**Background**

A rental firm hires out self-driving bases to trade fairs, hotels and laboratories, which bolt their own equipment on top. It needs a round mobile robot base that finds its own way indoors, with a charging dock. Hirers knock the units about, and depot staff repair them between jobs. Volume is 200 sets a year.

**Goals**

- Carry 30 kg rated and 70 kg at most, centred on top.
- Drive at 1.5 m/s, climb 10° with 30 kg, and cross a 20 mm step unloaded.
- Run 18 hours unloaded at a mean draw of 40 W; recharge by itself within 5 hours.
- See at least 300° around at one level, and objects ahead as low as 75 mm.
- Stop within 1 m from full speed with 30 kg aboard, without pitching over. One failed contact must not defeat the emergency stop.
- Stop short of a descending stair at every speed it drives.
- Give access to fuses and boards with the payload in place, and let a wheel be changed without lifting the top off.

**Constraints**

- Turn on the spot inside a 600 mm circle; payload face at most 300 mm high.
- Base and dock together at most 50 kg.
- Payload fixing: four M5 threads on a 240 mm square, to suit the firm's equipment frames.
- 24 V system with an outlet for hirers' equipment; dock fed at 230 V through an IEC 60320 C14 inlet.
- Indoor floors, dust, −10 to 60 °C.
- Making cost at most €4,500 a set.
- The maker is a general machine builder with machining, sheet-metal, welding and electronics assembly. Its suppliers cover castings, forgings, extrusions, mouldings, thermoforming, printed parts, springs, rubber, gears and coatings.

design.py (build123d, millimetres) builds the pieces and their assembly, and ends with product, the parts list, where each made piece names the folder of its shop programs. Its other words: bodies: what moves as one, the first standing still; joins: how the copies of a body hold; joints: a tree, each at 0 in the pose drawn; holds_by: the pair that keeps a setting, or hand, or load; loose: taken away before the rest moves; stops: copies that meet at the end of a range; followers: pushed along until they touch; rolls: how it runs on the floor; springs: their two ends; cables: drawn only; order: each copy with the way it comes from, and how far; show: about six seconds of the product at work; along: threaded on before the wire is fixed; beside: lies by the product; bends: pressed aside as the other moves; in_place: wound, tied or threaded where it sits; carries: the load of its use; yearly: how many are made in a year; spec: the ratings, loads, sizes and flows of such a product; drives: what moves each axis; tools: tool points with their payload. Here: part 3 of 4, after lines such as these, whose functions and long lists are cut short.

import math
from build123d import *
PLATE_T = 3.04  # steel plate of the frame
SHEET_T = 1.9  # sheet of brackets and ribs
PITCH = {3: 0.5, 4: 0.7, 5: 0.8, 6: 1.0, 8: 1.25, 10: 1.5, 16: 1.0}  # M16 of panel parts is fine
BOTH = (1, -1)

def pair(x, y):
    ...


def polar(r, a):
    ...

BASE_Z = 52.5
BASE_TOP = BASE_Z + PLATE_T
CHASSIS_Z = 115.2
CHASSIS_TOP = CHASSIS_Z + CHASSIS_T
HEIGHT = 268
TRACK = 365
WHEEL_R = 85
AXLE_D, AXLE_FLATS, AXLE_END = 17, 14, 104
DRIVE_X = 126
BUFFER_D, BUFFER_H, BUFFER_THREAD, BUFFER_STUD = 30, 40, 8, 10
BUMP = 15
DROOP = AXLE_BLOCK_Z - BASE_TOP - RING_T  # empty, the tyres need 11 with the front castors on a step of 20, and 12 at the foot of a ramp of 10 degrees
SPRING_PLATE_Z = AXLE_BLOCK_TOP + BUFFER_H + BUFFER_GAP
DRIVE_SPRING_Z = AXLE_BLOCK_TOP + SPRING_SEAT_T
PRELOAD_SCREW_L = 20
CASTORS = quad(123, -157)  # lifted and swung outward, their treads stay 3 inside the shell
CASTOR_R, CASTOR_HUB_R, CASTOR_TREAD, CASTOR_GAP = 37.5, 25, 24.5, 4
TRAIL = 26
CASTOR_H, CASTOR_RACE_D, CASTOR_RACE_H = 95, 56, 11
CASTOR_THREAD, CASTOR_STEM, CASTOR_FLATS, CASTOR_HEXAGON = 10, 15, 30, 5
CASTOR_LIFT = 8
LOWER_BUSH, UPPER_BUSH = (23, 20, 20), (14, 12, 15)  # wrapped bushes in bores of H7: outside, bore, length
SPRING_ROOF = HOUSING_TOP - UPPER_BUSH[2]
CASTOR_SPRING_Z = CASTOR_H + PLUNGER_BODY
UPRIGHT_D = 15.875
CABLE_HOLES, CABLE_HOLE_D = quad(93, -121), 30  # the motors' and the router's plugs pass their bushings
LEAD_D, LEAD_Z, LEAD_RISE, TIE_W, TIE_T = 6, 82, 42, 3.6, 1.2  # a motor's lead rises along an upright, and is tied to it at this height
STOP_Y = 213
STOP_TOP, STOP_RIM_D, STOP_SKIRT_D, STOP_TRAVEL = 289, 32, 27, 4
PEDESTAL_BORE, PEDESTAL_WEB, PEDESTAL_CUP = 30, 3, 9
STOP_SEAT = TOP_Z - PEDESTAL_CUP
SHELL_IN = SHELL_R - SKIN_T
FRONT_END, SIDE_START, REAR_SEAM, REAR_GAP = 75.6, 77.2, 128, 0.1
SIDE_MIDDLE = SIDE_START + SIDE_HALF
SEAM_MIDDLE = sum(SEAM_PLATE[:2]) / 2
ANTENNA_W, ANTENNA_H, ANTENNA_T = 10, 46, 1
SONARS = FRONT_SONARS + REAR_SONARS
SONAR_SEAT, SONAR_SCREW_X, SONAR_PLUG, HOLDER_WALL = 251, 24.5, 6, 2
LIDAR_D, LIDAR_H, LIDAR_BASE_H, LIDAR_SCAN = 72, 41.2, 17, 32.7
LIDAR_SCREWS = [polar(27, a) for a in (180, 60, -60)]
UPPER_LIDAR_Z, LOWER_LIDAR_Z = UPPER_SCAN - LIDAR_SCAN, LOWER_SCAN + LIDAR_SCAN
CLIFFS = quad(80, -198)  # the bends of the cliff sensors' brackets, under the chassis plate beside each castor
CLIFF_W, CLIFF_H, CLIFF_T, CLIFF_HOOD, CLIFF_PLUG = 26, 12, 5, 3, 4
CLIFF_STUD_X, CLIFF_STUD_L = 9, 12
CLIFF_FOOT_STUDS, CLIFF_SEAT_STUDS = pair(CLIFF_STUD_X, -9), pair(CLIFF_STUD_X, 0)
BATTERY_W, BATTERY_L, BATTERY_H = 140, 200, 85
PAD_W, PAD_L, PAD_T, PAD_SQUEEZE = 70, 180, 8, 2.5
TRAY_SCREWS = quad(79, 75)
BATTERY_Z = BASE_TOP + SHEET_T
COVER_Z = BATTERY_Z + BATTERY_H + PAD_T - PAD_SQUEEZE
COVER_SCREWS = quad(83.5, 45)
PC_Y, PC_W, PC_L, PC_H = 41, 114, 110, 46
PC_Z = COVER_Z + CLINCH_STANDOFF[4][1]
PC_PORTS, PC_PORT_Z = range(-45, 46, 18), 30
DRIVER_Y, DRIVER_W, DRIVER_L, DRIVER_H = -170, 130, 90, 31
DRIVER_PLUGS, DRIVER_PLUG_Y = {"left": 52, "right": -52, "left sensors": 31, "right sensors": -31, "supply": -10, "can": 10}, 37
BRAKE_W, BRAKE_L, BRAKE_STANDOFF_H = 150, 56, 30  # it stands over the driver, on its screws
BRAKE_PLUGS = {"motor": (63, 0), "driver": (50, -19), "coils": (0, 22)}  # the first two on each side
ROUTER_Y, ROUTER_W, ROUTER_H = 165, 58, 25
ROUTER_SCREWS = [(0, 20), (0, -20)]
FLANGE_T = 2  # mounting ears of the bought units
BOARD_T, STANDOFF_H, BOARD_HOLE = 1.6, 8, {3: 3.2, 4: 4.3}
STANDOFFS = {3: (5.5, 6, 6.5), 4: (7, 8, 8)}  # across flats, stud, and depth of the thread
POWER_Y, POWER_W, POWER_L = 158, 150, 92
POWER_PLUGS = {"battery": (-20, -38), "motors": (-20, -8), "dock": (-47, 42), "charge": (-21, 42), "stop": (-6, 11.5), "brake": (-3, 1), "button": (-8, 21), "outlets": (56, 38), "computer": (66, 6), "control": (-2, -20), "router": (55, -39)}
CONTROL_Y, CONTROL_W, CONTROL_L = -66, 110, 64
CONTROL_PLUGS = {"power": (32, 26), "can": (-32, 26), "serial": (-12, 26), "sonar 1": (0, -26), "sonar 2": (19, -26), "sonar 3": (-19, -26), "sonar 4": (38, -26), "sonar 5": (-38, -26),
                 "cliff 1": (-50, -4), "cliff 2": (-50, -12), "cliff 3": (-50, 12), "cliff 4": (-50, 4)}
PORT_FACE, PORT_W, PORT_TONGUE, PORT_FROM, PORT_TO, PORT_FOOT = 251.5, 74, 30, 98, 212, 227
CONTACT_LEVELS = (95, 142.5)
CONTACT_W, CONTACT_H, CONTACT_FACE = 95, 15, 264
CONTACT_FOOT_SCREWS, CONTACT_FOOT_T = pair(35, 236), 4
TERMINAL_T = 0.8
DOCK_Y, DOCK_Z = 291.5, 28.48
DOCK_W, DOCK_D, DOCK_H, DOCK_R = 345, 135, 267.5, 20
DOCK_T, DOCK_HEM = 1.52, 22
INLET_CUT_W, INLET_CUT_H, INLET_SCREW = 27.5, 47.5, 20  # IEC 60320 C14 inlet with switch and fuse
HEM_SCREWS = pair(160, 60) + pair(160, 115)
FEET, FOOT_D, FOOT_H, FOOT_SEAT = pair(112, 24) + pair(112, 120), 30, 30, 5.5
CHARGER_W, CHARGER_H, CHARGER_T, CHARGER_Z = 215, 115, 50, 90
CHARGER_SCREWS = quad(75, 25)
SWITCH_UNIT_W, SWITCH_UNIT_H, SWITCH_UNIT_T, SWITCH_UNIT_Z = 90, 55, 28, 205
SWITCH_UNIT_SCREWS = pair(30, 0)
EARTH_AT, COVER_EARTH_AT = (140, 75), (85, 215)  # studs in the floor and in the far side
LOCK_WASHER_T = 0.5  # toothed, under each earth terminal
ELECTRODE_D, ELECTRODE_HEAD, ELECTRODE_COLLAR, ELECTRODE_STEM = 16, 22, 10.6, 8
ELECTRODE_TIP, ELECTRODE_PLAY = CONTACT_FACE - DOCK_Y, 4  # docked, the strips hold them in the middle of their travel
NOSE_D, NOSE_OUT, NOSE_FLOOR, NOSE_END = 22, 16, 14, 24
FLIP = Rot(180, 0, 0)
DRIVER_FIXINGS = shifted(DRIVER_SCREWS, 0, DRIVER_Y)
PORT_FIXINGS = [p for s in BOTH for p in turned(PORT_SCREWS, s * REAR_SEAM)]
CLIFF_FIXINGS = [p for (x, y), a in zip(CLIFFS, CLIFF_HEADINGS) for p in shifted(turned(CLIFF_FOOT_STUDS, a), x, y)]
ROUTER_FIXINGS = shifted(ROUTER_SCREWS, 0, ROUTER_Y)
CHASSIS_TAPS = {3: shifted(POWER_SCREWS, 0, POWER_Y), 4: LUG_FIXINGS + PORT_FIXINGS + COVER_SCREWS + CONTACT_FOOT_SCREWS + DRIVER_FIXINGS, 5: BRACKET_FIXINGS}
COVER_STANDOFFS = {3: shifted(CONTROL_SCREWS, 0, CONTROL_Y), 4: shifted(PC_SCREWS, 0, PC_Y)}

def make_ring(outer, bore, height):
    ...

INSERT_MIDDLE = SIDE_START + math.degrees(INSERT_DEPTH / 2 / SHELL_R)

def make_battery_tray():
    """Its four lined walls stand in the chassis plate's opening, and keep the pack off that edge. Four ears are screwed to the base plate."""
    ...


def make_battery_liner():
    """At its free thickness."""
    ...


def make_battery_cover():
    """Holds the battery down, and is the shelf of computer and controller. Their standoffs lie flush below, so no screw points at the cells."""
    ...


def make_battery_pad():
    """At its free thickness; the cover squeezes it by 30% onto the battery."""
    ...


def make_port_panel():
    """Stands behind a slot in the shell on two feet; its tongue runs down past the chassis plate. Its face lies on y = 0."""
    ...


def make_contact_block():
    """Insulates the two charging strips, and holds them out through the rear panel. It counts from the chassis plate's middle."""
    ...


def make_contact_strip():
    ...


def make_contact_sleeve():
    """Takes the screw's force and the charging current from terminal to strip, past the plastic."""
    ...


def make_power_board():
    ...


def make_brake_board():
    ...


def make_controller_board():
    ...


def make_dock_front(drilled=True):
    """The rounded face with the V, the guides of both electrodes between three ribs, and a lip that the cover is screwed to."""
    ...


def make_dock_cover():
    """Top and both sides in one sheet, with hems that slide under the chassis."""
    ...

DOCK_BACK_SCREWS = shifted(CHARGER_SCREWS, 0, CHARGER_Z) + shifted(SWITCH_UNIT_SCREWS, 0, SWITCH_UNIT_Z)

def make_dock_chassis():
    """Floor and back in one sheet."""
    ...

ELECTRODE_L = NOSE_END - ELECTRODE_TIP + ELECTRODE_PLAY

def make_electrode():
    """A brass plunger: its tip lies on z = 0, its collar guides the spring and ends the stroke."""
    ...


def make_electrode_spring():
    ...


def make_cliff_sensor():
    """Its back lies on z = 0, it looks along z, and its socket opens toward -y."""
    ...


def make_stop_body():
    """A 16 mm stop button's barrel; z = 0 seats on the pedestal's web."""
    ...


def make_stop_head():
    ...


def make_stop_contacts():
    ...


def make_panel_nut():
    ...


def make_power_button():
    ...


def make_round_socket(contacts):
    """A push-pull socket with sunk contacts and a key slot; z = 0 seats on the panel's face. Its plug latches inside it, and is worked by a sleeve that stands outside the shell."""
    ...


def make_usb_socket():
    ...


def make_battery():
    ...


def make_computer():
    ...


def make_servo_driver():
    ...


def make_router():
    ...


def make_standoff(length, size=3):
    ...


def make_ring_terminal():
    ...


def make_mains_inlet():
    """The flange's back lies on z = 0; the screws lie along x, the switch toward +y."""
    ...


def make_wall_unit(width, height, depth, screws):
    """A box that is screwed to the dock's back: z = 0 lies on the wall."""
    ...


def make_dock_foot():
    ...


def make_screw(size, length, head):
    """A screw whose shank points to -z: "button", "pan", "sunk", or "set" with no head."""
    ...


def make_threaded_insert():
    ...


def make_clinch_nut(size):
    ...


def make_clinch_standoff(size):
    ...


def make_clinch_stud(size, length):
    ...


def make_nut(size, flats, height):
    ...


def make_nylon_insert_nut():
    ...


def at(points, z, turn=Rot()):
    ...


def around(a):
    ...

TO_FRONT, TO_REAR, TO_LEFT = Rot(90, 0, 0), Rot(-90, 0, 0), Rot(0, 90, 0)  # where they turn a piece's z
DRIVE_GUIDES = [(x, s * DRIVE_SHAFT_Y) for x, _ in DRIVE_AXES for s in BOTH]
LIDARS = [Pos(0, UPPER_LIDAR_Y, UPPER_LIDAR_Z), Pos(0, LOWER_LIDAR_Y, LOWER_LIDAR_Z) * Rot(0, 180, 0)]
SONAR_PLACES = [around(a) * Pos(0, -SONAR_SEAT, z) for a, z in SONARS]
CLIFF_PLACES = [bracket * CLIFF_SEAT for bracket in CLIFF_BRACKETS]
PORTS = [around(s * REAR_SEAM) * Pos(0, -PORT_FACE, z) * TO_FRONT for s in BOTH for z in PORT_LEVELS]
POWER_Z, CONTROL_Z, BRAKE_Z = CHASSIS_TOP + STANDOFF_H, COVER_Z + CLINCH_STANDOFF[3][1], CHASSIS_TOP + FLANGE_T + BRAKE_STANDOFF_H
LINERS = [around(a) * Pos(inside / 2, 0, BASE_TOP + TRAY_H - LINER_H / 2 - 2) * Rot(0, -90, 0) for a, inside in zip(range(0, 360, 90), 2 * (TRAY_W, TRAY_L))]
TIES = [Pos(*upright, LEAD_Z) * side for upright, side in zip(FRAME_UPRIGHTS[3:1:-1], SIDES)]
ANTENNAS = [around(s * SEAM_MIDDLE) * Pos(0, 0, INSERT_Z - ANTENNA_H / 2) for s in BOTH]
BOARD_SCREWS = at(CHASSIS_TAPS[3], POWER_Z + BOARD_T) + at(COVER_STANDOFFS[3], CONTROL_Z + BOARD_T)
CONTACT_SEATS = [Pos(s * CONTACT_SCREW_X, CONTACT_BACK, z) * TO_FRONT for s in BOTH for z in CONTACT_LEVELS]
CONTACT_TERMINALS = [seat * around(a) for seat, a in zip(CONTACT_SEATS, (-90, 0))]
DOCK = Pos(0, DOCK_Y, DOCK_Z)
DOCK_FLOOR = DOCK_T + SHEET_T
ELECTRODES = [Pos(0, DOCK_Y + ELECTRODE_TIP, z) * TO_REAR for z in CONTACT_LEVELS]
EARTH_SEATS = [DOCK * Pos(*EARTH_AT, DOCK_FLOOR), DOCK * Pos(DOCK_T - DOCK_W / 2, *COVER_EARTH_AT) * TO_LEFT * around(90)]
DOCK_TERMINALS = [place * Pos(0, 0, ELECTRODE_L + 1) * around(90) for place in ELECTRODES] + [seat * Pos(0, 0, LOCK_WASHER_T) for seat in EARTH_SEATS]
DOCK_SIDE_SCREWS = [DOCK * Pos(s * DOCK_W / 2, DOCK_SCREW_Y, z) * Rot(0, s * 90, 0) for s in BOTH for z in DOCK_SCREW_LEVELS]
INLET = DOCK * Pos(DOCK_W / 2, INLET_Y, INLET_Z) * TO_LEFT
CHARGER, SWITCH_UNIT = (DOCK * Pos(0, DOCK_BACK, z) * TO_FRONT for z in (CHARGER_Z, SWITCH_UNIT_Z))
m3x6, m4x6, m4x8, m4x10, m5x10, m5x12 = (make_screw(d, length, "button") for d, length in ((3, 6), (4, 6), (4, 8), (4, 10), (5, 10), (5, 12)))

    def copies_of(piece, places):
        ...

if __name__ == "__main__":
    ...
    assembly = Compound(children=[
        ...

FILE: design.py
        *copies_of(make_cliff_sensor(), CLIFF_PLACES),  # Cliff sensor
        *copies_of(make_clinch_stud(3, CLIFF_STUD_L), at(CLIFF_FIXINGS, CHASSIS_Z - SHEET_T) + [place * p for place in CLIFF_PLACES for p in at(CLIFF_SEAT_STUDS, -SHEET_T)]),  # Cliff stud
        *copies_of(make_nylon_insert_nut(), at(CLIFF_FIXINGS, CHASSIS_TOP) + [place * p for place in CLIFF_PLACES for p in at(CLIFF_SEAT_STUDS, CLIFF_T)]),  # Cliff nut
        Pos(0, STOP_Y, STOP_SEAT) * make_stop_body(),  # Emergency stop body-1
        Pos(0, STOP_Y, STOP_SEAT) * make_stop_head(),  # Emergency stop button-1
        Pos(0, STOP_Y, STOP_SEAT) * make_stop_contacts(),  # Emergency stop contacts-1
        *copies_of(make_panel_nut(), [p * Pos(0, 0, -PLATE_T) for p in PORTS] + [Pos(0, STOP_Y, STOP_SEAT - PEDESTAL_WEB)]),  # Panel nut
        # battery and electronics
        Pos(0, 0, BASE_TOP) * make_battery_tray(),  # Battery tray-1
        *copies_of(m4x6, at(TRAY_SCREWS, BATTERY_Z)),  # Tray screw
        *copies_of(make_battery_liner(), LINERS),  # Battery liner
        Pos(0, 0, BATTERY_Z) * make_battery(),  # Battery-1
        Pos(0, 0, COVER_Z - PAD_T) * make_battery_pad(),  # Battery pad-1
        Pos(0, 0, CHASSIS_TOP) * make_battery_cover(),  # Battery cover-1
        *copies_of(m4x6, at(COVER_SCREWS, CHASSIS_TOP + SHEET_T)),  # Cover screw
        *copies_of(make_clinch_standoff(4), at(COVER_STANDOFFS[4], COVER_Z)),  # Computer standoff
        *copies_of(make_clinch_standoff(3), at(COVER_STANDOFFS[3], COVER_Z)),  # Controller standoff
        Pos(0, PC_Y, PC_Z) * make_computer(),  # Computer-1
        Pos(0, DRIVER_Y, CHASSIS_TOP) * make_servo_driver(),  # Servo driver-1
        Pos(0, ROUTER_Y, BASE_TOP) * make_router(),  # Router-1
        *copies_of(m3x6, at(ROUTER_FIXINGS, BASE_Z, FLIP)),  # Router screw
        *copies_of(m4x6, at(COVER_STANDOFFS[4], PC_Z + FLANGE_T) + at(DRIVER_FIXINGS, BRAKE_Z + BOARD_T)),  # Unit screw
        *copies_of(make_standoff(BRAKE_STANDOFF_H, 4), at(DRIVER_FIXINGS, CHASSIS_TOP + FLANGE_T)),  # Driver standoff
        Pos(0, DRIVER_Y, BRAKE_Z) * make_brake_board(),  # Brake board-1
        Pos(0, POWER_Y, POWER_Z) * make_power_board(),  # Power board-1
        Pos(0, CONTROL_Y, CONTROL_Z) * make_controller_board(),  # Controller board-1
        *copies_of(make_standoff(STANDOFF_H), at(CHASSIS_TAPS[3], CHASSIS_TOP)),  # Board standoff
        *copies_of(m3x6, BOARD_SCREWS),  # Board screw
        *copies_of(make_port_panel(), [around(s * REAR_SEAM) * Pos(0, -PORT_FACE, CHASSIS_TOP) for s in BOTH]),  # Port panel
        *copies_of(m4x8, at(PORT_FIXINGS, CHASSIS_TOP + PLATE_T)),  # Port screw
        PORTS[0] * make_power_button(),  # Power button-1
        PORTS[1] * make_round_socket(3),  # Outlet socket-1
        PORTS[2] * make_round_socket(4),  # Charge socket-1
        PORTS[3] * make_round_socket(8),  # Ethernet socket-1
        *copies_of(make_usb_socket(), PORTS[4:]),  # USB socket
        Pos(0, 0, CHASSIS_TOP) * make_contact_block(),  # Contact block-1
        *copies_of(m4x8, at(CONTACT_FOOT_SCREWS, CHASSIS_TOP + CONTACT_FOOT_T)),  # Block screw
        *copies_of(make_contact_strip(), [Pos(0, CONTACT_FACE, z) * TO_FRONT for z in CONTACT_LEVELS]),  # Contact strip
        *copies_of(make_contact_sleeve(), [p * FLIP for p in CONTACT_SEATS]),  # Contact sleeve
        *copies_of(make_ring(9, 4.3, TERMINAL_T), CONTACT_SEATS[2:]),  # Contact washer
        *copies_of(make_screw(4, 16, "button"), [p * Pos(0, 0, TERMINAL_T) for p in CONTACT_SEATS]),  # Contact screw
        *copies_of(make_ring_terminal(), CONTACT_TERMINALS + DOCK_TERMINALS),  # Ring terminal
        # dock
        DOCK * make_dock_chassis(),  # Dock chassis-1
        DOCK * make_dock_cover(),  # Dock cover-1
        DOCK * make_dock_front(),  # Dock front-1
        *copies_of(make_dock_foot(), [DOCK * p for p in at(FEET, DOCK_T)]),  # Dock foot
        *copies_of(make_clinch_nut(4), [DOCK * p for p in at(FEET + HEM_SCREWS, DOCK_FLOOR)]),  # Dock clinch nut
        *copies_of(m4x10, [DOCK * p for p in at(FEET, DOCK_T - FOOT_SEAT, FLIP)]),  # Dock foot screw
        *copies_of(make_ring(8, 4.3, LOCK_WASHER_T), EARTH_SEATS),  # Dock earth lock washer
        *copies_of(m4x6, [DOCK * p for p in at(HEM_SCREWS, 0, FLIP)]),  # Dock hem screw
        *copies_of(make_threaded_insert(), [p * Pos(0, 0, -DOCK_T) for p in DOCK_SIDE_SCREWS]),  # Dock threaded insert
        *copies_of(make_screw(3, 6, "pan"), DOCK_SIDE_SCREWS),  # Dock side screw
        CHARGER * make_wall_unit(CHARGER_W, CHARGER_H, CHARGER_T, CHARGER_SCREWS),  # Dock charger-1
        SWITCH_UNIT * make_wall_unit(SWITCH_UNIT_W, SWITCH_UNIT_H, SWITCH_UNIT_T, SWITCH_UNIT_SCREWS),  # Dock control unit-1
        *copies_of(m4x6, [DOCK * Pos(x, DOCK_D, z) * TO_REAR for x, z in DOCK_BACK_SCREWS]),  # Dock back screw
        *copies_of(make_clinch_stud(4, 10), [p * Pos(0, 0, -t) for p, t in zip(EARTH_SEATS, (SHEET_T, DOCK_T))]),  # Dock earth stud
        *copies_of(make_nut(4, 7, 3.2), [p * Pos(0, 0, TERMINAL_T) for p in DOCK_TERMINALS[2:]]),  # Dock earth nut

        INLET * make_mains_inlet(),  # Dock mains inlet-1
        *copies_of(make_screw(3, 8, "pan"), [INLET * p for p in at(pair(INLET_SCREW, 0), 3)]),  # Dock inlet screw
        *copies_of(make_nut(3, 5.5, 2.4), [INLET * p for p in at(pair(INLET_SCREW, 0), -DOCK_T, FLIP)]),  # Dock inlet nut
        *copies_of(make_electrode(), ELECTRODES),  # Dock electrode
        *copies_of(make_electrode_spring(), [p * Pos(0, 0, ELECTRODE_HEAD) for p in ELECTRODES]),  # Dock electrode spring
        *copies_of(make_ring(12, 4.3, 1), [p * Pos(0, 0, ELECTRODE_L) for p in ELECTRODES]),  # Dock electrode washer
        *copies_of(m4x8, [p * Pos(0, 0, TERMINAL_T) for p in DOCK_TERMINALS[:2]]),  # Dock electrode screw
    ])


# ================================================================ product
UP, DOWN, LEFT, RIGHT, FRONT, REAR = [0, 0, 1], [0, 0, -1], [1, 0, 0], [-1, 0, 0], [0, -1, 0], [0, 1, 0]
WHITE, BLACK = "white paint", "black paint"
STEEL, ALUMINIUM, SHELL_METAL = "mild steel S235", "aluminium 6061-T6", "aluminium 5052-H32"
HANDS = ("left", "right")
CORNERS = ("front left", "front right", "rear right", "rear left")


def some(name, last, first=1):
    return [f"{name}-{k}" for k in range(first, last + 1)]


def share(name, each, k, before=0):
    """The copies of the k-th module, where every module has so many."""
    return some(name, before + each * (k + 1), before + each * k + 1)


def made(material, finish, *names, **more):
    return {name: {"folder": name.lower().replace(" ", "_"), "material": material, "finish": finish, **more} for name in names}


def standard(size, *names, **more):
    return {name: {"bought": size, **more} for name in names}


def unit(name, material, finish, grams, **more):
    return {"bought": name, "material": material, "finish": finish, "grams": grams, **more}


def thread(male, d, start, end, x=0, y=0):
    return {"male": male, "d": d, "pitch": PITCH[d], "from": [x, y, start], "to": [x, y, end]}


def put(copies, way=UP, travel=40):
    return {"put": [copies] if isinstance(copies, str) else copies, "from": list(way), "travel": travel}


def group(name, first, *steps):
    return {"group": name, "steps": [{"put": [first]}, *steps]}


def outward(a):
    return [*polar(1, a), 0]


def inward(a):
    return [*polar(-1, a), 0]


def spot(place, x=0, y=0, z=0):
    return tuple((place * Pos(x, y, z)).position)


def cable(d, finish, *corners, on="frame", body=None, held=0, sheath=0):
    """A cable through these corners, bent at 3.3 diameters of its own or of a sheath that it shares; its first points ride on another body."""
    corners = [Vector(c) for c in corners]
    points = [(corners[0], corners[1] - corners[0])]
    for before, here, after in zip(corners, corners[1:], corners[2:]):
        come, go = here - before, after - here
        cut = min(3.3 * max(d, sheath) * math.tan(math.radians(come.get_angle(go)) / 2), (here - points[-1][0]).length - 0.5, go.length - 0.5)
        points += [(here - come.normalized() * cut, come), (here + go.normalized() * cut, go)]
    points.append((corners[-1], corners[-1] - corners[-2]))
    return {"d": d, "finish": finish, "through": [[body if k < held else on, [round(v, 2) for v in p], [round(v, 3) for v in way.normalized()]] for k, (p, way) in enumerate(points)]}


def down_to(x, y, z, height):
    """The last two corners of a cable that comes down onto a plug from that height."""
    return (x, y, height), (x, y, z)


def power_plug(name, height):
    x, y = POWER_PLUGS[name]
    return down_to(x, POWER_Y + y, POWER_Z + BOARD_T, height)


def control_plug(name, height):
    x, y = CONTROL_PLUGS[name]
    return down_to(x, CONTROL_Y + y, CONTROL_Z + BOARD_T, height)


def driver_plug(name, height):
    return down_to(DRIVER_PLUGS[name], DRIVER_Y + DRIVER_PLUG_Y, CHASSIS_TOP + DRIVER_H, height)


def brake_plug(name, side, out_x=0, out_y=0):
    """A point at a level plug of the brake board, or so far out from it."""
    x, y = BRAKE_PLUGS[name]
    return side * (x + out_x), DRIVER_Y + y + out_y, BRAKE_Z + BOARD_T + 2.5


def motor_leads(k):
    """From the axle, with slack, to the tie and up through a bushing; the phases go by way of the brake board, and the sensors' cores branch off to the driver."""
    s, hand, (x, y) = BOTH[k], HANDS[k], CABLE_HOLES[k]
    tie_x, tie_y, _ = spot(TIES[k], -(UPRIGHT_D + LEAD_D) / 2)
    level = brake_plug("motor", s)[2]
    low, high = LEAD_Z - LEAD_RISE / 2, LEAD_Z + LEAD_RISE / 2
    shared = [(s * AXLE_END, 0, WHEEL_R), (s * 82, 0, WHEEL_R), (tie_x, tie_y + 30, low), (tie_x, tie_y, low), (tie_x, tie_y, high), (x, y - 3, high)]
    riding = dict(body=f"{hand} carriage", held=3, sheath=LEAD_D)
    return [cable(LEAD_D, "black rubber", *shared, (x, y - 3, level), brake_plug("motor", s, 35), brake_plug("motor", s, 12), **riding),
            cable(3.5, "black rubber", *shared, (x, y - 3, 178), *driver_plug(f"{hand} sensors", 178), **riding),
            cable(5, "black rubber", brake_plug("driver", s, 0, -12), brake_plug("driver", s, 0, -30), (*brake_plug("driver", s, 0, -30)[:2], 192), *driver_plug(hand, 192))]


def computer_port(k, side, reach):
    """The last two corners of a cable that goes into the computer's front (-1) or rear (1)."""
    return [(PC_PORTS[k], PC_Y + side * (PC_L / 2 + 1 + out), PC_Z + PC_PORT_Z) for out in (reach, 0)]


def sonar_lead(k, height):
    """The first two corners: up out of a sonar's plug."""
    x, y, z = spot(SONAR_PLACES[k], 0, BOARD_T + SONAR_PLUG / 2, 7)
    return (x, y, z), (x, y, height)


def cliff_lead(k):
    """Out of a cliff sensor's socket, inboard of the castor's swing and up through the bushing there, and past the battery's cover to the controller."""
    s, t = math.copysign(1, CLIFFS[k][0]), math.copysign(1, CLIFFS[k][1])
    socket = [spot(CLIFF_PLACES[k], 0, -CLIFF_H / 2 - CLIFF_PLUG - out, CLIFF_T / 2) for out in (0, 10)]
    bushing = [(s * 60, t * 170, 84), (s * 70, t * 142, 105), (s * 88, t * 129, 105), (s * 88, t * 129, 132)]
    y = CONTROL_Y + CONTROL_PLUGS[f"cliff {k + 1}"][1]
    return cable(2.5, "grey rubber", *socket, *bushing, (s * 78, t * 129, 145), (s * 78, y + t * 20, 145), (s * 78, y, 178), *control_plug(f"cliff {k + 1}", 178))


def port_lead(k, length, height):
    """The first three corners: in from a panel socket's back, and up over the castor's plunger."""
    return spot(PORTS[k], z=-length), spot(PORTS[k], z=-length - 14), (*spot(PORTS[k], 6 * (k % 3 - 1), 0, -length - 30)[:2], height)


def terminal_lead(place, reach):
    return spot(place, 0, 16, 2.3), spot(place, 0, 16 + reach, 2.3)


def strip_end(place, width, depth, side, reach, y=0):
    """The last two corners of a cable that goes into a terminal strip in the dock."""
    return [spot(place, side * (width / 2 + 6 + out), y, depth / 2) for out in (reach, 0)]


HUB_MOTOR = "hub servo motor 6.5 inch, brushless, 24 V 250 W, 8 N m, direct drive, Hall sensors and encoder 4096"
CASTOR = "twin-wheel swivel castor 75, polyurethane, ball races, stem M10 x 15, 60 kg"
LIDAR = "lidar scanner 360 degrees, 16 m, 5 V 2.5 W, brushless motor with encoder"
STOP = "emergency stop button 16 mm, 32 mm head, twist release, 2 NC"
BARREL = [thread(True, 16, -9, -0.5)]
MOTOR_FIXED = ("Hub motor axle", "Hub motor stator", "Hub motor encoder", "Hub motor inner bearing", "Hub motor outer bearing")
MOTOR_TURNING = ("Hub motor rotor", "Hub motor shell", "Hub motor cover", "Drive tyre")


DOCK_COPIES = {"chassis": 1, "cover": 1, "front": 1, "charger": 1, "control unit": 1, "mains inlet": 1, "earth stud": 2, "earth nut": 2, "earth lock washer": 2, "foot": 4, "clinch nut": 8,
               "foot screw": 4, "hem screw": 4, "threaded insert": 6, "side screw": 6, "back screw": 6, "inlet screw": 2, "inlet nut": 2, "electrode spring": 2}
TRIP = 960


def motor_fixed(k):
    return [f"{name}-{k + 1}" for name in MOTOR_FIXED] + share("Hub motor winding", 2, k)


def motor_turning(k):
    return [f"{name}-{k + 1}" for name in MOTOR_TURNING]


def castor_wheels(k):
    return [f"Castor hub-{k + 1}", *share("Castor tyre", 2, k)]


def castor_unit(k):
    return [f"Castor stem-{k + 1}", f"Castor fork-{k + 1}", *castor_wheels(k)]


def carriage_bushes(k):
    """A carriage's lower pair, and its upper pair."""
    return share("Drive bush", 2, k), share("Drive bush", 2, k, 4)


# Each panel: its middle, its lugs and sonars by their numbers, and the name and number of its rib, edging and strips
PANELS = {"Front": (0, (1, 2, 3, 4), (1, 2, 3), "Front", 1), "Rear": (180, (5, 6), (4, 5), "Rear", 1), "Left": (SIDE_MIDDLE, (7, 8), (), "Side", 1), "Right": (-SIDE_MIDDLE, (9, 10), (), "Side", 2)}


def panel_joins(name):
    """Lugs, rib and seam plate are TIG welded; foam, strips, insert, antenna and sonar holders are bonded after coating, the trim with silicone adhesive."""
    _, lugs, sonars, kind, n = PANELS[name]
    panel = f"{name} panel-1"
    joins = [[f"Shell lug-{k}", panel, "weld"] for k in lugs] + [[f"{kind} rib-{n}", panel, "weld"], [f"{kind} edging-{n}", f"{kind} rib-{n}", "glue"]]
    joins += [[piece, panel, "glue"] for piece in (f"{kind} bumper strip-{n}", f"{kind} trim strip-{n}", *(f"Sonar holder-{k}" for k in sonars))]
    if kind == "Side":
        return joins + [[f"Seam plate-{n}", panel, "weld"], [f"Side insert-{n}", f"Seam plate-{n}", "glue"], [f"Antenna-{n}", f"Side insert-{n}", "glue"]]
    return joins + [[f"Lug clinch nut-{k}", f"Shell lug-{k}", "press"] for k in lugs]


def panel_group(name):
    a, lugs, sonars, kind, n = PANELS[name]
    steps = [put([f"Shell lug-{k}" for k in lugs], inward(a)), put(f"{kind} rib-{n}")]
    if kind == "Side":
        steps += [put(f"Seam plate-{n}", inward(a)), put(f"Side insert-{n}", outward(math.copysign(INSERT_MIDDLE, a))), put(f"Antenna-{n}", inward(math.copysign(SEAM_MIDDLE, a)))]
    else:
        steps += [put([f"Lug clinch nut-{k}" for k in lugs], UP, 10)]
    steps += [put(f"{kind} edging-{n}"), put(f"{kind} bumper strip-{n}", outward(a)), put(f"{kind} trim strip-{n}", outward(a))]
    for k in sonars:
        way = inward(SONARS[k - 1][0])
        steps += [put(f"Sonar holder-{k}", way), put(f"Sonar module-{k}", way), put(share("Sonar screw", 2, k - 1), way)]
    return group(f"{name} shell", f"{name} panel-1", *steps)


def panel_steps(name, way, travel):
    return panel_group(name), put(f"@{name} shell", way, travel)


def drive_group(k):
    lower, upper = carriage_bushes(k)
    return group(f"{HANDS[k]} drive", f"Axle block-{k + 1}", put(lower, UP, 100), put(share("Bush spacer", 2, k), UP, 70), put(upper), put(f"Bump buffer-{k + 1}"))


def castor_steps(k):
    """A castor and its suspension are built on the bench, and go in from below as one."""
    n = k + 1
    return [group(f"housing {n}", f"Castor housing-{n}", put(f"Castor lower bush-{n}", DOWN), put(f"Castor upper bush-{n}")),
            group(f"castor {n}", f"Castor plunger-{n}", put(castor_unit(k), DOWN), put(f"Castor ring-{n}", UP, 110), put(f"Castor spring-{n}", UP, 80), put(f"@housing {n}", UP, 100),
                  put(f"Stop ring-{n + 4}"), put(f"Castor washer-{n}"), put(f"Castor circlip-{n}")),
            put(f"@castor {n}", DOWN, 150)]


def cliff_studs(k):
    """The two studs in a bracket's foot, and the two in its flange."""
    return share("Cliff stud", 2, k), share("Cliff stud", 2, k, len(CLIFF_FIXINGS))


def cliff_group(k):
    foot, flange = cliff_studs(k)
    beam = Plane(CLIFF_PLACES[k]).z_dir
    return group(f"cliff sensor {k + 1}", f"Cliff sensor bracket-{k + 1}", put(foot, DOWN, 20), put(flange, -beam, 20), put(f"Cliff sensor-{k + 1}", beam, 20), put(share("Cliff nut", 2, k, len(CLIFF_FIXINGS)), beam, 20))


def port_group(k, sockets):
    a = BOTH[k] * REAR_SEAM
    return group(f"{HANDS[k]} ports", f"Port panel-{k + 1}", put(sockets, outward(a)), put(share("Panel nut", 3, k), inward(a)))


product = {
    "name": "Round mobile robot base with charging dock",
    "yearly": 200,
    "pieces": {
        **made(STEEL, "light grey paint", "Base plate"),
        **made(STEEL, WHITE, "Deck", "Dock cover", "Slot post", "Pedestal"),
        **made(STEEL, BLACK, "Chassis plate", "Battery cover", "Lidar bracket", "Port panel", "Suspension bracket"),
        **made(STEEL, "zinc steel", "Axle cap", "Spring plate", "Dock chassis", "Cliff sensor bracket"),
        **made("free-cutting steel 11SMnPb30", "zinc steel", "Lower upright", "Upper upright"),
        **made("hardened shaft steel", "ground steel", "Drive shaft"),
        **made("steel C45", "blackened steel", "Castor plunger"),
        **made("spring steel", "blackened steel", "Drive spring", "Castor spring"),
        **made("stainless steel 304", "stainless steel", "Dock electrode spring"),
        **made(ALUMINIUM, "aluminium", "Axle block", "Bush spacer", "Castor housing"),
        **made(SHELL_METAL, "aluminium", "Battery tray"),
        **made("acetal (POM)", "white plastic", "Spring guide"),
        **made(ALUMINIUM, WHITE, "Top plate"),
        **made(SHELL_METAL, WHITE, "Front panel", "Left panel", "Right panel", "Rear panel", "Seam plate", "Shell lug", "Front rib", "Side rib", "Rear rib"),
        **made("foam", "black foam", "Front edging", "Side edging", "Rear edging", "Battery pad", "Battery liner"),
        **made("rubber EPDM", "black rubber", "Front bumper strip", "Side bumper strip", "Rear bumper strip", "Stop ring", "Castor ring"),
        **made("silicone", "#c8282c plastic", "Front trim strip", "Side trim strip", "Rear trim strip"),
        **made("ABS", "black plastic", "Side insert", "Sonar holder", "Side skirt"),
        **made("PA12", "black plastic", "Contact block", "Rear skirt"),
        **made("ABS V0", "white plastic", "Dock front"),
        **made("brass C260", "nickel", "Contact strip"),
        **made("brass C360", "nickel", "Dock electrode", "Contact sleeve"),
        **made("FR4", "green plastic", "Power board", "Controller board", "Brake board"),
        "Hub motor axle": unit(HUB_MOTOR, "steel", "steel", 135),
        "Hub motor stator": unit(HUB_MOTOR, "electrical steel", "steel", 1050),
        "Hub motor winding": unit(HUB_MOTOR, "copper", "copper", 130),
        "Hub motor encoder": unit(HUB_MOTOR, "FR4", "green plastic", 8),
        "Hub motor inner bearing": unit(HUB_MOTOR, "bearing steel", "ground steel", 39),
        "Hub motor outer bearing": unit(HUB_MOTOR, "bearing steel", "ground steel", 22),
        "Hub motor rotor": unit(HUB_MOTOR, "steel", "nickel", 320),
        "Hub motor shell": unit(HUB_MOTOR, "aluminium", BLACK, 370),
        "Hub motor cover": unit(HUB_MOTOR, "aluminium", BLACK, 115),
        "Drive tyre": unit(HUB_MOTOR, "rubber", "black rubber", 480),
        "Castor stem": unit(CASTOR, "steel", "zinc steel", 130, threads=[thread(True, CASTOR_THREAD, 0, CASTOR_STEM)], lock="thread lock"),
        "Castor fork": unit(CASTOR, "steel", "zinc steel", 250),
        "Castor hub": unit(CASTOR, "PA6", "light grey plastic", 130),
        "Castor tyre": unit(CASTOR, "polyurethane", "black rubber", 70),
        "Lidar base": unit(LIDAR, "PC", "black plastic", 130, threads=[thread(False, 3, 0, 8, x, y) for x, y in LIDAR_SCREWS]),
        "Lidar head": unit(LIDAR, "PC", "black plastic", 80),
        "Emergency stop body": unit(STOP, "PA6", "black plastic", 4, threads=BARREL),
        "Emergency stop button": unit(STOP, "PA6", "#d42a2a plastic", 10),
        "Emergency stop contacts": unit(STOP, "PA6", "grey plastic", 6),
        "Drive bush": unit("linear ball bush 12 x 21 x 30, standard, 410 N", "bearing steel", "ground steel", 32),
        **{name: unit(f"wrapped composite bush {bore} x {outside} x {length}", "mild steel strip with sintered bronze and PTFE lining", "tin", grams)
           for name, (outside, bore, length), grams in (("Castor lower bush", LOWER_BUSH, 15.2), ("Castor upper bush", UPPER_BUSH, 4.6))},
        "Castor circlip": unit("shaft circlip DIN 471 12 x 1, groove 11.5 x 1.1", "spring steel", "blackened steel", 0.5),
        "Bump buffer": unit("rubber buffer 30 x 40, 40 Shore A, 35 N/mm, with one stud M8 x 10", "rubber", "black rubber", 45, threads=[thread(True, BUFFER_THREAD, -BUFFER_STUD, 0)]),
        "Sonar module": unit("ultrasonic range sensor module 40 kHz, 5 V 0.1 W", "FR4", "black plastic", 10),
        "Cliff sensor": unit("infrared time-of-flight distance sensor module, 30 to 2000 mm, beam of 4 degrees, 100 readings a second, pulse-width output, 5 V 0.15 W", "PC", "black plastic", 3),
        "Battery": unit("lithium-ion battery pack 24 V 30 Ah, 7S, with protection board (BMS) for 45 A and thermistor", "lithium cells", "blue plastic", 5000),
        "Computer": unit("fanless industrial computer 12 V 18 W, 4 GB, 64 GB SSD", "aluminium", "dark grey paint", 900),
        "Servo driver": unit("two-channel hub servo driver 24 V, 15 A a channel, 30 A peak, CAN", "aluminium", BLACK, 430),
        "Router": unit("wireless router module 5 V 2 W, two antenna sockets", "ABS", "black plastic", 60, threads=[thread(False, 3, 0, 6, x, y) for x, y in ROUTER_SCREWS]),
        "Antenna": unit("flat adhesive antenna 2.4 and 5 GHz, 46 x 10, with coaxial lead", "FR4", "black plastic", 2),
        "Power button": unit("panel push button switch 16 mm, latching, flush, 36 V 5 A", "stainless steel", "stainless steel", 14, threads=BARREL),
        "Outlet socket": unit("push-pull self-latching panel socket M16, 3 female contacts, 7 A", "zinc", "nickel", 12, threads=BARREL),
        "Charge socket": unit("push-pull self-latching panel socket M16, 4 female contacts, 7 A each", "zinc", "nickel", 12, threads=BARREL),
        "Ethernet socket": unit("push-pull self-latching Ethernet panel socket M16, 8 female contacts", "zinc", "nickel", 12, threads=BARREL),
        "USB socket": unit("USB-A panel socket, M16", "PA6", "black plastic", 8, threads=BARREL),
        "Panel nut": unit("panel nut M16 x 1, 19 across flats", "brass", "nickel", 2.7, threads=[thread(False, 16, -3, 0)]),
        "Deck cap": unit("hole plug for a 50 mm hole, head 59", "PA6", "black plastic", 8),
        "Cable grommet": unit("snap-in cable bushing, rubber, hole 30, bore 25, plate 5", "rubber", "black rubber", 3),
        "Cable tie": unit("cable tie 3.6 x 140, nylon, 180 N", "PA66", "black plastic", 0.7, flexible=True),
        "Ring terminal": unit("crimp cable lug, ring M4, 2.5 mm2", "copper", "tin", 1),
        **{name: unit(f"brass board spacer M{size} x {length} with stud", "brass", "brass", grams, threads=[thread(True, size, 0, -STANDOFFS[size][1]), thread(False, size, length, length - STANDOFFS[size][2])])
           for name, size, length, grams in (("Board standoff", 3, STANDOFF_H, 1.8), ("Lidar standoff", 3, round(CHASSIS_Z - LOWER_LIDAR_Z), 3.3), ("Driver standoff", 4, BRAKE_STANDOFF_H, 10.8))},
        "Dock charger": unit("enclosed lithium charger 230 V to 29.4 V 10 A, 300 W, with fan and thermal cut-out", "aluminium", "aluminium", 950, threads=[thread(False, 4, 0, 6, x, y) for x, y in CHARGER_SCREWS]),
        "Dock control unit": unit("relay module with battery detection, 30 V 20 A", "ABS", "black plastic", 110, threads=[thread(False, 4, 0, 6, x, y) for x, y in SWITCH_UNIT_SCREWS]),
        "Dock mains inlet": unit("IEC appliance inlet with switch and fuse, C14, 250 V 10 A, screwed", "PA6", "black plastic", 30),
        "Dock foot": unit("rubber foot 30 x 30, screw hole M4, with moulded-in washer", "rubber", "black rubber", 21),
        "Dock earth lock washer": unit("toothed lock washer DIN 6797 A, M4, 8 x 0.5", "spring steel", "zinc steel", 0.14),
        "Dock electrode washer": unit("large or penny washer ISO7093 M4, 12 x 1, zinc steel", "steel", "zinc steel", 0.8),
        "Shaft washer": unit("large or penny washer ISO7093 M5, 15 x 1, zinc steel", "steel", "zinc steel", 1.2),
        **standard("ISO7380 M5x12", "Base screw", "Chassis screw", "Upright screw", "Deck screw", "Housing screw", lock="thread lock"),
        **standard("ISO7380 M5x12", "Nose screw", finish="blackened steel", lock="thread lock"),
        **standard("ISO7380 M5x10", "Bracket screw", lock="thread lock"),
        **standard("ISO10642 M5x12", "Guard screw", lock="thread lock"),
        **standard("ISO7380 M4x12", "Service screw", lock="nylon patch"),
        **standard("ISO7380 M4x6", "Cover screw", "Tray screw", "Unit screw", "Dock back screw", "Dock hem screw", lock="thread lock"),
        **standard("ISO7380 M4x10", "Lug screw", lock="thread lock"),
        **standard("ISO7380 M4x10", "Dock foot screw"),
        **standard("ISO7380 M3x5", "Hanger screw", lock="thread lock"),
        **standard("ISO7089 M12", "Castor washer"),
        **standard("ISO7089 M6", "Preload washer"),
        **standard("ISO7089 M4", "Contact washer"),
        **standard("STANDOFF M3x10", "Controller standoff"),
        **standard("STANDOFF M4x4", "Computer standoff"),
        **standard("CLINCH M6", "Preload clinch nut"),
        **standard("CLINCH M4", "Dock clinch nut", "Lug clinch nut"),
        **standard("STUD M4x10", "Dock earth stud"),
        **standard("ISO4032 M4", "Dock earth nut"),
        **standard(f"STUD M3x{CLIFF_STUD_L}", "Cliff stud"),
        **standard("ISO10511 M3", "Cliff nut"),
        **standard("ISO7380 M4x8", "Pedestal screw", "Port screw", "Block screw", "Dock electrode screw", lock="thread lock"),
        **standard("ISO7380 M4x16", "Contact screw", lock="thread lock"),
        **standard("ISO7380 M3x6", "Upper lidar screw", "Board screw", "Skirt screw", "Router screw", lock="nylon patch"),  # liquid thread lock would crack ABS and PC
        **standard("ISO10642 M5x16", "Cap screw", lock="thread lock"),
        **standard("ISO10642 M5x45", "Post screw", finish="blackened steel", lock="thread lock"),
        **standard("ISO10642 M4x10", "Top screw", finish="blackened steel", lock="thread lock"),
        **standard("ISO10642 M3x10", "Lower lidar screw", lock="nylon patch"),
        **standard(f"ISO4026 M6x{PRELOAD_SCREW_L}", "Preload screw"),
        **standard("ISO4035 M6", "Lock nut"),
        **standard("ISO7045 M3x8", "Dock inlet screw"),
        **standard("ISO4032 M3", "Dock inlet nut"),
        **standard("TAPPING 2.2x6.5", "Sonar screw"),
        **standard("ISO7045 M3x6", "Dock side screw"),
        **standard("INSERT M3x4", "Dock threaded insert"),
    },
    "bodies": {
        "frame": ["Chassis plate-1"],
        **{f"{hand} carriage": [f"Axle block-{k + 1}", f"Axle cap-{k + 1}", f"Bump buffer-{k + 1}", *share("Cap screw", 4, k), *sum(carriage_bushes(k), []), *share("Bush spacer", 2, k), *share("Spring guide", 2, k), *motor_fixed(k)]
           for k, hand in enumerate(HANDS)},
        **{f"{hand} wheel": motor_turning(k) for k, hand in enumerate(HANDS)},
        **{f"{corner} carrier": [*[f"Castor {name}-{k + 1}" for name in ("plunger", "stem", "ring", "washer", "circlip")], f"Stop ring-{k + 5}"] for k, corner in enumerate(CORNERS)},
        **{f"{corner} fork": [f"Castor fork-{k + 1}"] for k, corner in enumerate(CORNERS)},
        **{f"{corner} castor": castor_wheels(k) for k, corner in enumerate(CORNERS)},
        "upper lidar": ["Lidar head-1"],
        "lower lidar": ["Lidar head-2"],
        "stop button": ["Emergency stop button-1"],
        "dock": [*some("Ring terminal", 6, 5), *[copy for name, count in DOCK_COPIES.items() for copy in some(f"Dock {name}", count)]],
        **{f"electrode {k}": [f"Dock electrode-{k}", f"Dock electrode washer-{k}", f"Dock electrode screw-{k}", f"Ring terminal-{k + 2}"] for k in (1, 2)},
    },
    "joins": [
        *[join for name in PANELS for join in panel_joins(name)],
        *[[ring, shaft, "press"] for ring, shaft in zip(some("Stop ring", 8) + some("Castor ring", 4), some("Drive shaft", 4) + 2 * some("Castor plunger", 4))],
        *[[f"Castor {end} bush-{k}", f"Castor housing-{k}", "press"] for k in (1, 2, 3, 4) for end in ("lower", "upper")],
        *[[f"Castor circlip-{k}", f"Castor plunger-{k}", "snap"] for k in (1, 2, 3, 4)],
        ["Cable tie-1", "Lower upright-4", "tie"], ["Cable tie-2", "Lower upright-3", "tie"],
        *[[cap, "Deck-1", "snap"] for cap in some("Deck cap", 2)],
        *[[grommet, "Chassis plate-1", "snap"] for grommet in some("Cable grommet", 4)],
        ["Battery pad-1", "Battery cover-1", "glue"],
        *[[liner, "Battery tray-1", "glue"] for liner in some("Battery liner", 4)],
        *[[standoff, "Battery cover-1", "press"] for standoff in some("Computer standoff", 4) + some("Controller standoff", 4)],
        *[[f"Preload clinch nut-{k}", f"Suspension bracket-{k}", "press"] for k in (1, 2)],
        *[[stud, f"Cliff sensor bracket-{k + 1}", "press"] for k in range(4) for studs in cliff_studs(k) for stud in studs],
        *[[insert, "Dock front-1", "press"] for insert in some("Dock threaded insert", 6)],  # they are melted in
        ["Dock earth stud-2", "Dock cover-1", "press"],
        *[[piece, "Dock chassis-1", "press"] for piece in (*some("Dock clinch nut", 8), "Dock earth stud-1")],
    ],
    "joints": [
        *[{"name": f"{hand} suspension", "type": "slide", "on": "frame", "moves": f"{hand} carriage", "at": [s * DRIVE_X, 0, WHEEL_R], "axis": UP, "range": [-DROOP, BUMP], "holds_by": "load"} for hand, s in zip(HANDS, BOTH)],
        *[{"name": f"{hand} wheel", "type": "hinge", "on": f"{hand} carriage", "moves": f"{hand} wheel", "at": [s * TRACK / 2, 0, WHEEL_R], "axis": LEFT} for hand, s in zip(HANDS, BOTH)],
        *[joint for corner, (x, y) in zip(CORNERS, CASTORS) for joint in (
            {"name": f"{corner} suspension", "type": "slide", "on": "frame", "moves": f"{corner} carrier", "at": [x, y, CASTOR_H], "axis": UP, "range": [0, CASTOR_LIFT], "holds_by": "load"},
            {"name": f"{corner} swivel", "type": "hinge", "on": f"{corner} carrier", "moves": f"{corner} fork", "at": [x, y, CASTOR_H - CASTOR_RACE_H], "axis": UP},
            {"name": f"{corner} castor", "type": "hinge", "on": f"{corner} fork", "moves": f"{corner} castor", "at": [x, y + TRAIL, CASTOR_R], "axis": LEFT})],
        *[{"name": name, "type": "hinge", "on": "frame", "moves": name, "at": spot(place, z=LIDAR_BASE_H), "axis": UP} for name, place in zip(("upper lidar", "lower lidar"), LIDARS)],
        {"name": "stop button", "type": "slide", "on": "frame", "moves": "stop button", "at": [0, STOP_Y, STOP_TOP], "axis": DOWN, "range": [0, STOP_TRAVEL], "holds_by": ["Emergency stop button-1", "Emergency stop body-1"]},
        # The dock is not joined to the robot: it stands by itself, or screwed to a wall, and stays there when the robot drives off
        {"name": "dock", "type": "slide", "on": "frame", "moves": "dock", "at": [0, DOCK_Y, CONTACT_LEVELS[0]], "axis": REAR, "range": [0, TRIP], "loose": True},
        *[{"name": f"electrode {k + 1}", "type": "slide", "on": "dock", "moves": f"electrode {k + 1}", "at": spot(place), "axis": REAR, "range": [-ELECTRODE_PLAY, ELECTRODE_PLAY]} for k, place in enumerate(ELECTRODES)],
    ],
    "stops": [
        *[stop for k, hand in enumerate(HANDS) for stop in (
            {"joint": f"{hand} suspension", "at": -DROOP, "between": [f"Axle block-{k + 1}", f"Stop ring-{2 * k + 1}"]},
            {"joint": f"{hand} suspension", "at": BUMP, "between": [f"Spring guide-{2 * k + 1}", f"Spring plate-{k + 1}"]})],
        *[stop for k, corner in enumerate(CORNERS) for stop in (
            {"joint": f"{corner} suspension", "at": 0, "between": [f"Stop ring-{k + 5}", f"Castor housing-{k + 1}"]},
            {"joint": f"{corner} suspension", "at": CASTOR_LIFT, "between": [f"Castor ring-{k + 1}", f"Castor housing-{k + 1}"]})],
        *[stop for k in (1, 2) for stop in (
            {"joint": f"electrode {k}", "at": -ELECTRODE_PLAY, "between": [f"Dock electrode washer-{k}", "Dock front-1"]},
            {"joint": f"electrode {k}", "at": ELECTRODE_PLAY, "between": [f"Dock electrode-{k}", "Dock front-1"]})],
    ],
    "bends": [[f"Bump buffer-{k}", f"Spring plate-{k}"] for k in (1, 2)],
    "followers": [{"joint": f"electrode {k}", "between": [f"Dock electrode-{k}", f"Contact strip-{k}"], "toward": -1} for k in (1, 2)],
    "springs": [
        *[{"copy": f"Drive spring-{k + 1}", "from": [f"{HANDS[k // 2]} carriage", [x, y, DRIVE_SPRING_Z]], "to": ["frame", [x, y, SPRING_PLATE_Z]]} for k, (x, y) in enumerate(DRIVE_GUIDES)],
        *[{"copy": f"Castor spring-{k + 1}", "from": [f"{CORNERS[k]} carrier", [x, y, CASTOR_SPRING_Z]], "to": ["frame", [x, y, SPRING_ROOF]]} for k, (x, y) in enumerate(CASTORS)],
        *[{"copy": f"Dock electrode spring-{k + 1}", "from": [f"electrode {k + 1}", spot(place, z=ELECTRODE_HEAD)], "to": ["dock", spot(place, z=NOSE_FLOOR - ELECTRODE_TIP)]} for k, place in enumerate(ELECTRODES)],
    ],
    # The tyres carry 79% of the empty robot, and 64% with 30 or 70 kg. On a slope of 10 degrees each needs 5.9 N m and a friction of 0.3 with the rated 30 kg, and 9.2 N m and 0.4 with 70 kg.
    # The step of 20 is rated unloaded: the front castors mount it at a friction of 0.3, and with 30 kg at 0.65
    "drives": [
        *[{"joint": f"{hand} wheel", "by": [f"Hub motor stator-{k + 1}", f"Hub motor rotor-{k + 1}"], "rated": 8, "peak": 20, "speed": 1011, "brake": False} for k, hand in enumerate(HANDS)],  # 1.5 m/s
        *[{"joint": name, "by": [f"Lidar base-{k + 1}", f"Lidar head-{k + 1}"], "rated": 0.01, "peak": 0.03, "speed": 4320} for k, name in enumerate(("upper lidar", "lower lidar"))],  # 12 Hz
    ],
    "rolls": {"along": FRONT, "wheels": [*[[f"{hand} wheel", f"Drive tyre-{k + 1}"] for k, hand in enumerate(HANDS)], *[[f"{corner} castor", *share("Castor tyre", 2, k)] for k, corner in enumerate(CORNERS)]]},
    "tools": [{"on": "Top plate-1", "at": [0, 0, HEIGHT], "payload_kg": 30}],
    "carries": [{"on": ["Top plate-1"], "newtons": 690}],  # 70 kg at most
    "beside": ["Dock chassis-1", *some("Dock foot", 4)],  # the whole dock stands beside the robot, on these
    # Supply rails
    #   24 V (21 to 29.4), battery, 40 A fuse on the power board: motor rail through the 40 A relay, 21 A at full power and 40 A at peak, on 6 mm2 to the servo driver.
    #     Two resistors of 47 ohms in parallel charge the driver's capacitors first; the controller closes the relay when the rail has stopped rising, at 70% or more, and reads a rail that stays up after a stop as a welded contact
    #   24 V switched, 3.6 A, its own 5 A fuse at the battery, power button: both converters, the relays' coils, and the user outlet 1 A
    #   12 V 5 A, power board, 3.4 A in all: computer 1.5 A, its USB for two lidars and two sockets 0.9 A, user outlet 1 A
    #   5 V 3 A, power board: controller and sonars 0.3 A, cliff sensors 0.12 A, router 0.4 A.    3.3 V: made on the controller
    #   29.4 V 10 A, dock charger: control unit, electrodes, contact strips (or the charge socket), an ideal diode for each inlet and a 15 A fuse on the power board, battery
    #   230 V, dock inlet with switch and fuse: charger; an earth wire each to the bare studs of the dock's chassis and cover
    # Loads
    #   hub motors: one lead each through the hollow axle; the phases by way of the brake board, Hall sensors and encoder straight to the servo driver
    #   servo driver: CAN from the controller.    Controller: RS-232 from the computer; supply, relay enable, and stop, battery, charge and motor rail sense from the power board
    #   sonars: four cores each to the controller.    Lidars: USB, with their 5 V, from the computer.    Router: Ethernet from the computer, and a coaxial lead to each antenna
    #   cliff sensors: three cores each to the controller. Level floor reads 170; over 320, under 80 or no reading stops both wheels through the servo driver and bars that direction,
    #     and if they don't slow the controller drops the relays. That stops the castors short of an edge from 0.8 m/s; the robot goes faster only on floor that its map gives as free of drops
    #   stop button, two channels: one closed contact feeds the motor relay's coil, and the other the brake board's. The computer stays on
    #   brake board: at a stop, a reset or any loss of power its relays take the motors off the driver and brake them in two stages: one phase through a resistor at once, the other shorted about 0.8 s later.
    #     With 30 kg the robot stops from 1.5 m/s in 0.7 m, and creeps down 10 degrees at 0.3 m/s. The motors have no holding brake
    # The leads of stop button, upper lidar and sonars are plugged in through the open front and rear, and have 200 of slack
    "cables": [
        *motor_leads(0), *motor_leads(1),
        cable(3, "yellow rubber", *power_plug("brake", 165)[::-1], (88, 110, 176), (88, -105, 186), *down_to(*brake_plug("coils", 1)[:2], BRAKE_Z + BOARD_T, 186)),
        cable(7, "red rubber", (30, BATTERY_L / 2, 134), (30, 110, 134), (30, 185, 170), (0, 165, 190), *power_plug("battery", 180)),
        cable(7, "red rubber", *power_plug("motors", 180)[::-1], (-86, 120, 180), (-86, -75, 180), *driver_plug("supply", 190)),
        cable(4, "grey rubber", *power_plug("control", 165)[::-1], (82, 112, 165), (82, -10, 170), *control_plug("power", 190)),
        cable(3, "red rubber", *power_plug("computer", 165)[::-1], *computer_port(5, 1, 32)),
        cable(3, "grey rubber", *control_plug("can", 198)[::-1], *driver_plug("can", 198)),
        cable(3, "grey rubber", *control_plug("serial", 190)[::-1], (9, -52, 190), *computer_port(3, -1, 18)),
        cable(3, "grey rubber", *sonar_lead(0, 160), (30, -238, 190), *control_plug("sonar 1", 204)),
        *[cable(3, "grey rubber", *sonar_lead(k, 202), (s * 178, -130, 202), *control_plug(f"sonar {k + 1}", 202)) for k, s in zip((1, 2), BOTH)],
        *[cable(3, "grey rubber", *sonar_lead(k, 200), (s * 72, 100, 200), (s * 72, -75, 190), *control_plug(f"sonar {k + 1}", 190)) for k, s in zip((3, 4), BOTH)],
        *[cliff_lead(k) for k in range(4)],
        cable(3.5, "black rubber", spot(LIDARS[0], 0, LIDAR_D / 2 + 2, 8), spot(LIDARS[0], 0, LIDAR_D / 2 + 25, 8), (27, 125, 208), *computer_port(4, 1, 28)),
        cable(3.5, "black rubber", spot(LIDARS[1], 0, LIDAR_D / 2 + 2, 8), spot(LIDARS[1], 0, LIDAR_D / 2 + 15, 8), (-20, -135, 104), (-86, -124, 104), (-86, -124, 208), (-45, -65, 208), *computer_port(0, -1, 20)),
        cable(4, "yellow rubber", (4.4, STOP_Y - 6.5, STOP_SEAT - 34), (4.4, STOP_Y - 6.5, 190), (60, 198, 180), (66, 160, 180), (20, 150, 180), *power_plug("stop", 180)),
        cable(3, "red rubber", *terminal_lead(CONTACT_TERMINALS[1], 22), *power_plug("dock", 175)),
        cable(3, "black rubber", *terminal_lead(CONTACT_TERMINALS[0], 16), (48, 140, 100), (96, 126, 100), (96, 126, 170), *power_plug("dock", 170)),
        cable(3, "red rubber", *port_lead(0, 22, 216), *power_plug("button", 216)),
        cable(4, "red rubber", *port_lead(1, 14, 210), *power_plug("outlets", 210)),
        cable(4, "red rubber", *port_lead(2, 14, 203), *power_plug("charge", 203)),
        *[cable(3.5, "black rubber", *port_lead(k + 3, length, height), (PC_PORTS[k], 135 + 6 * k, height), *computer_port(k, 1, 28)) for k, (length, height) in enumerate(((14, 217), (18, 211), (18, 204)))],
        cable(3.5, "grey rubber", (-15, ROUTER_Y, BASE_TOP + ROUTER_H), (-15, ROUTER_Y, 100), (-88, 121, 100), (-88, 121, 155), (9, 135, 165), *computer_port(3, 1, 22)),
        cable(3, "red rubber", (15, ROUTER_Y, BASE_TOP + ROUTER_H), (15, ROUTER_Y, 100), (88, 118, 100), (88, 118, 155), *power_plug("router", 155)),
        *[cable(1.8, "black rubber", spot(place, 0, ANTENNA_T - SHELL_IN, 4), spot(place, 0, 14 - SHELL_IN, 4), (s * 243, 30, 137), (s * 205, 115, 140), (s * 99, 117, 140), (s * 99, 117, 106),
                *down_to(s * 22, ROUTER_Y - 15, BASE_TOP + ROUTER_H, 106)) for s, place in zip(BOTH, ANTENNAS)],
        *[cable(2.5, colour, spot(INLET, x, 14, -32), spot(INLET, x, 14, -45), (DOCK_W / 2 - 30 + x, DOCK_Y + 108, DOCK_Z + 150), *strip_end(CHARGER, CHARGER_W, CHARGER_T, 1, 25, y), on="dock")
          for colour, x, y in (("brown rubber", 4, 0), ("blue rubber", -4, 10))],
        cable(2.5, "green rubber", spot(INLET, 0, -11.5, -32), spot(INLET, 0, -11.5, -45), (EARTH_AT[0] + 10, DOCK_Y + 100, DOCK_Z + 60), *terminal_lead(DOCK_TERMINALS[2], 25)[::-1], on="dock"),
        cable(2.5, "green rubber", spot(INLET, 0, -11.5, -32), spot(INLET, 0, -11.5, -60), (90, DOCK_Y + COVER_EARTH_AT[0], DOCK_Z + 255), *terminal_lead(DOCK_TERMINALS[3], 24)[::-1], on="dock"),
        cable(6, "red rubber", *strip_end(CHARGER, CHARGER_W, CHARGER_T, -1, 25)[::-1], *strip_end(SWITCH_UNIT, SWITCH_UNIT_W, SWITCH_UNIT_T, -1, 85, 8), on="dock"),
        *[cable(3, colour, *terminal_lead(DOCK_TERMINALS[k], 20), (-60 - 10 * k, DOCK_Y + 65, DOCK_Z + 160), *strip_end(SWITCH_UNIT, SWITCH_UNIT_W, SWITCH_UNIT_T, -1, 20 + 8 * k, -12 + 8 * k), on="dock", body=f"electrode {k + 1}", held=2)
          for k, colour in enumerate(("black rubber", "red rubber"))],
    ],
    "order": [
        {"put": ["Base plate-1"]},
        put(some("Lower upright", 10) + some("Drive shaft", 4)), put(some("Shaft washer", 4), DOWN), put(some("Base screw", 14), DOWN), put(some("Stop ring", 4), UP, 180),
        put(some("Side skirt", 2) + ["Rear skirt-1", "Router-1"]), put(some("Skirt screw", 6)), put(some("Router screw", 2), DOWN),
        group("tray", "Battery tray-1", *[put(f"Battery liner-{k + 1}", inward(90 + 90 * k)) for k in range(4)]), put("@tray", UP, 80), put(some("Tray screw", 4)),
        drive_group(0), put("@left drive", UP, 220), drive_group(1), put("@right drive", UP, 220),
        put(some("Spring guide", 4), UP, 80), put(some("Drive spring", 4), UP, 80), put(some("Spring plate", 2)),
        group("lower lidar", "Lidar base-2", put("Lidar head-2", DOWN), put(some("Lidar standoff", 3))),
        *[cliff_group(k) for k in range(4)],
        group("chassis", "Chassis plate-1", put(some("Cable grommet", 4)), put(some("Upper upright", 9)), put(some("Upright screw", 9), DOWN), put("@lower lidar", DOWN), put(some("Lower lidar screw", 3)),
              *[step for k in range(4) for step in (put(f"@cliff sensor {k + 1}", DOWN), put(share("Cliff nut", 2, k)))]),
        put("@chassis", UP, 220), put(some("Chassis screw", 8) + some("Guard screw", 2)),

        *[step for k in (1, 2) for step in (group(f"bracket {k}", f"Suspension bracket-{k}", put(f"Preload clinch nut-{k}", DOWN)), put(f"@bracket {k}", UP, 120))],
        put(some("Bracket screw", 8)), put(some("Preload screw", 2)), put(some("Preload washer", 2)), put(some("Lock nut", 2)),
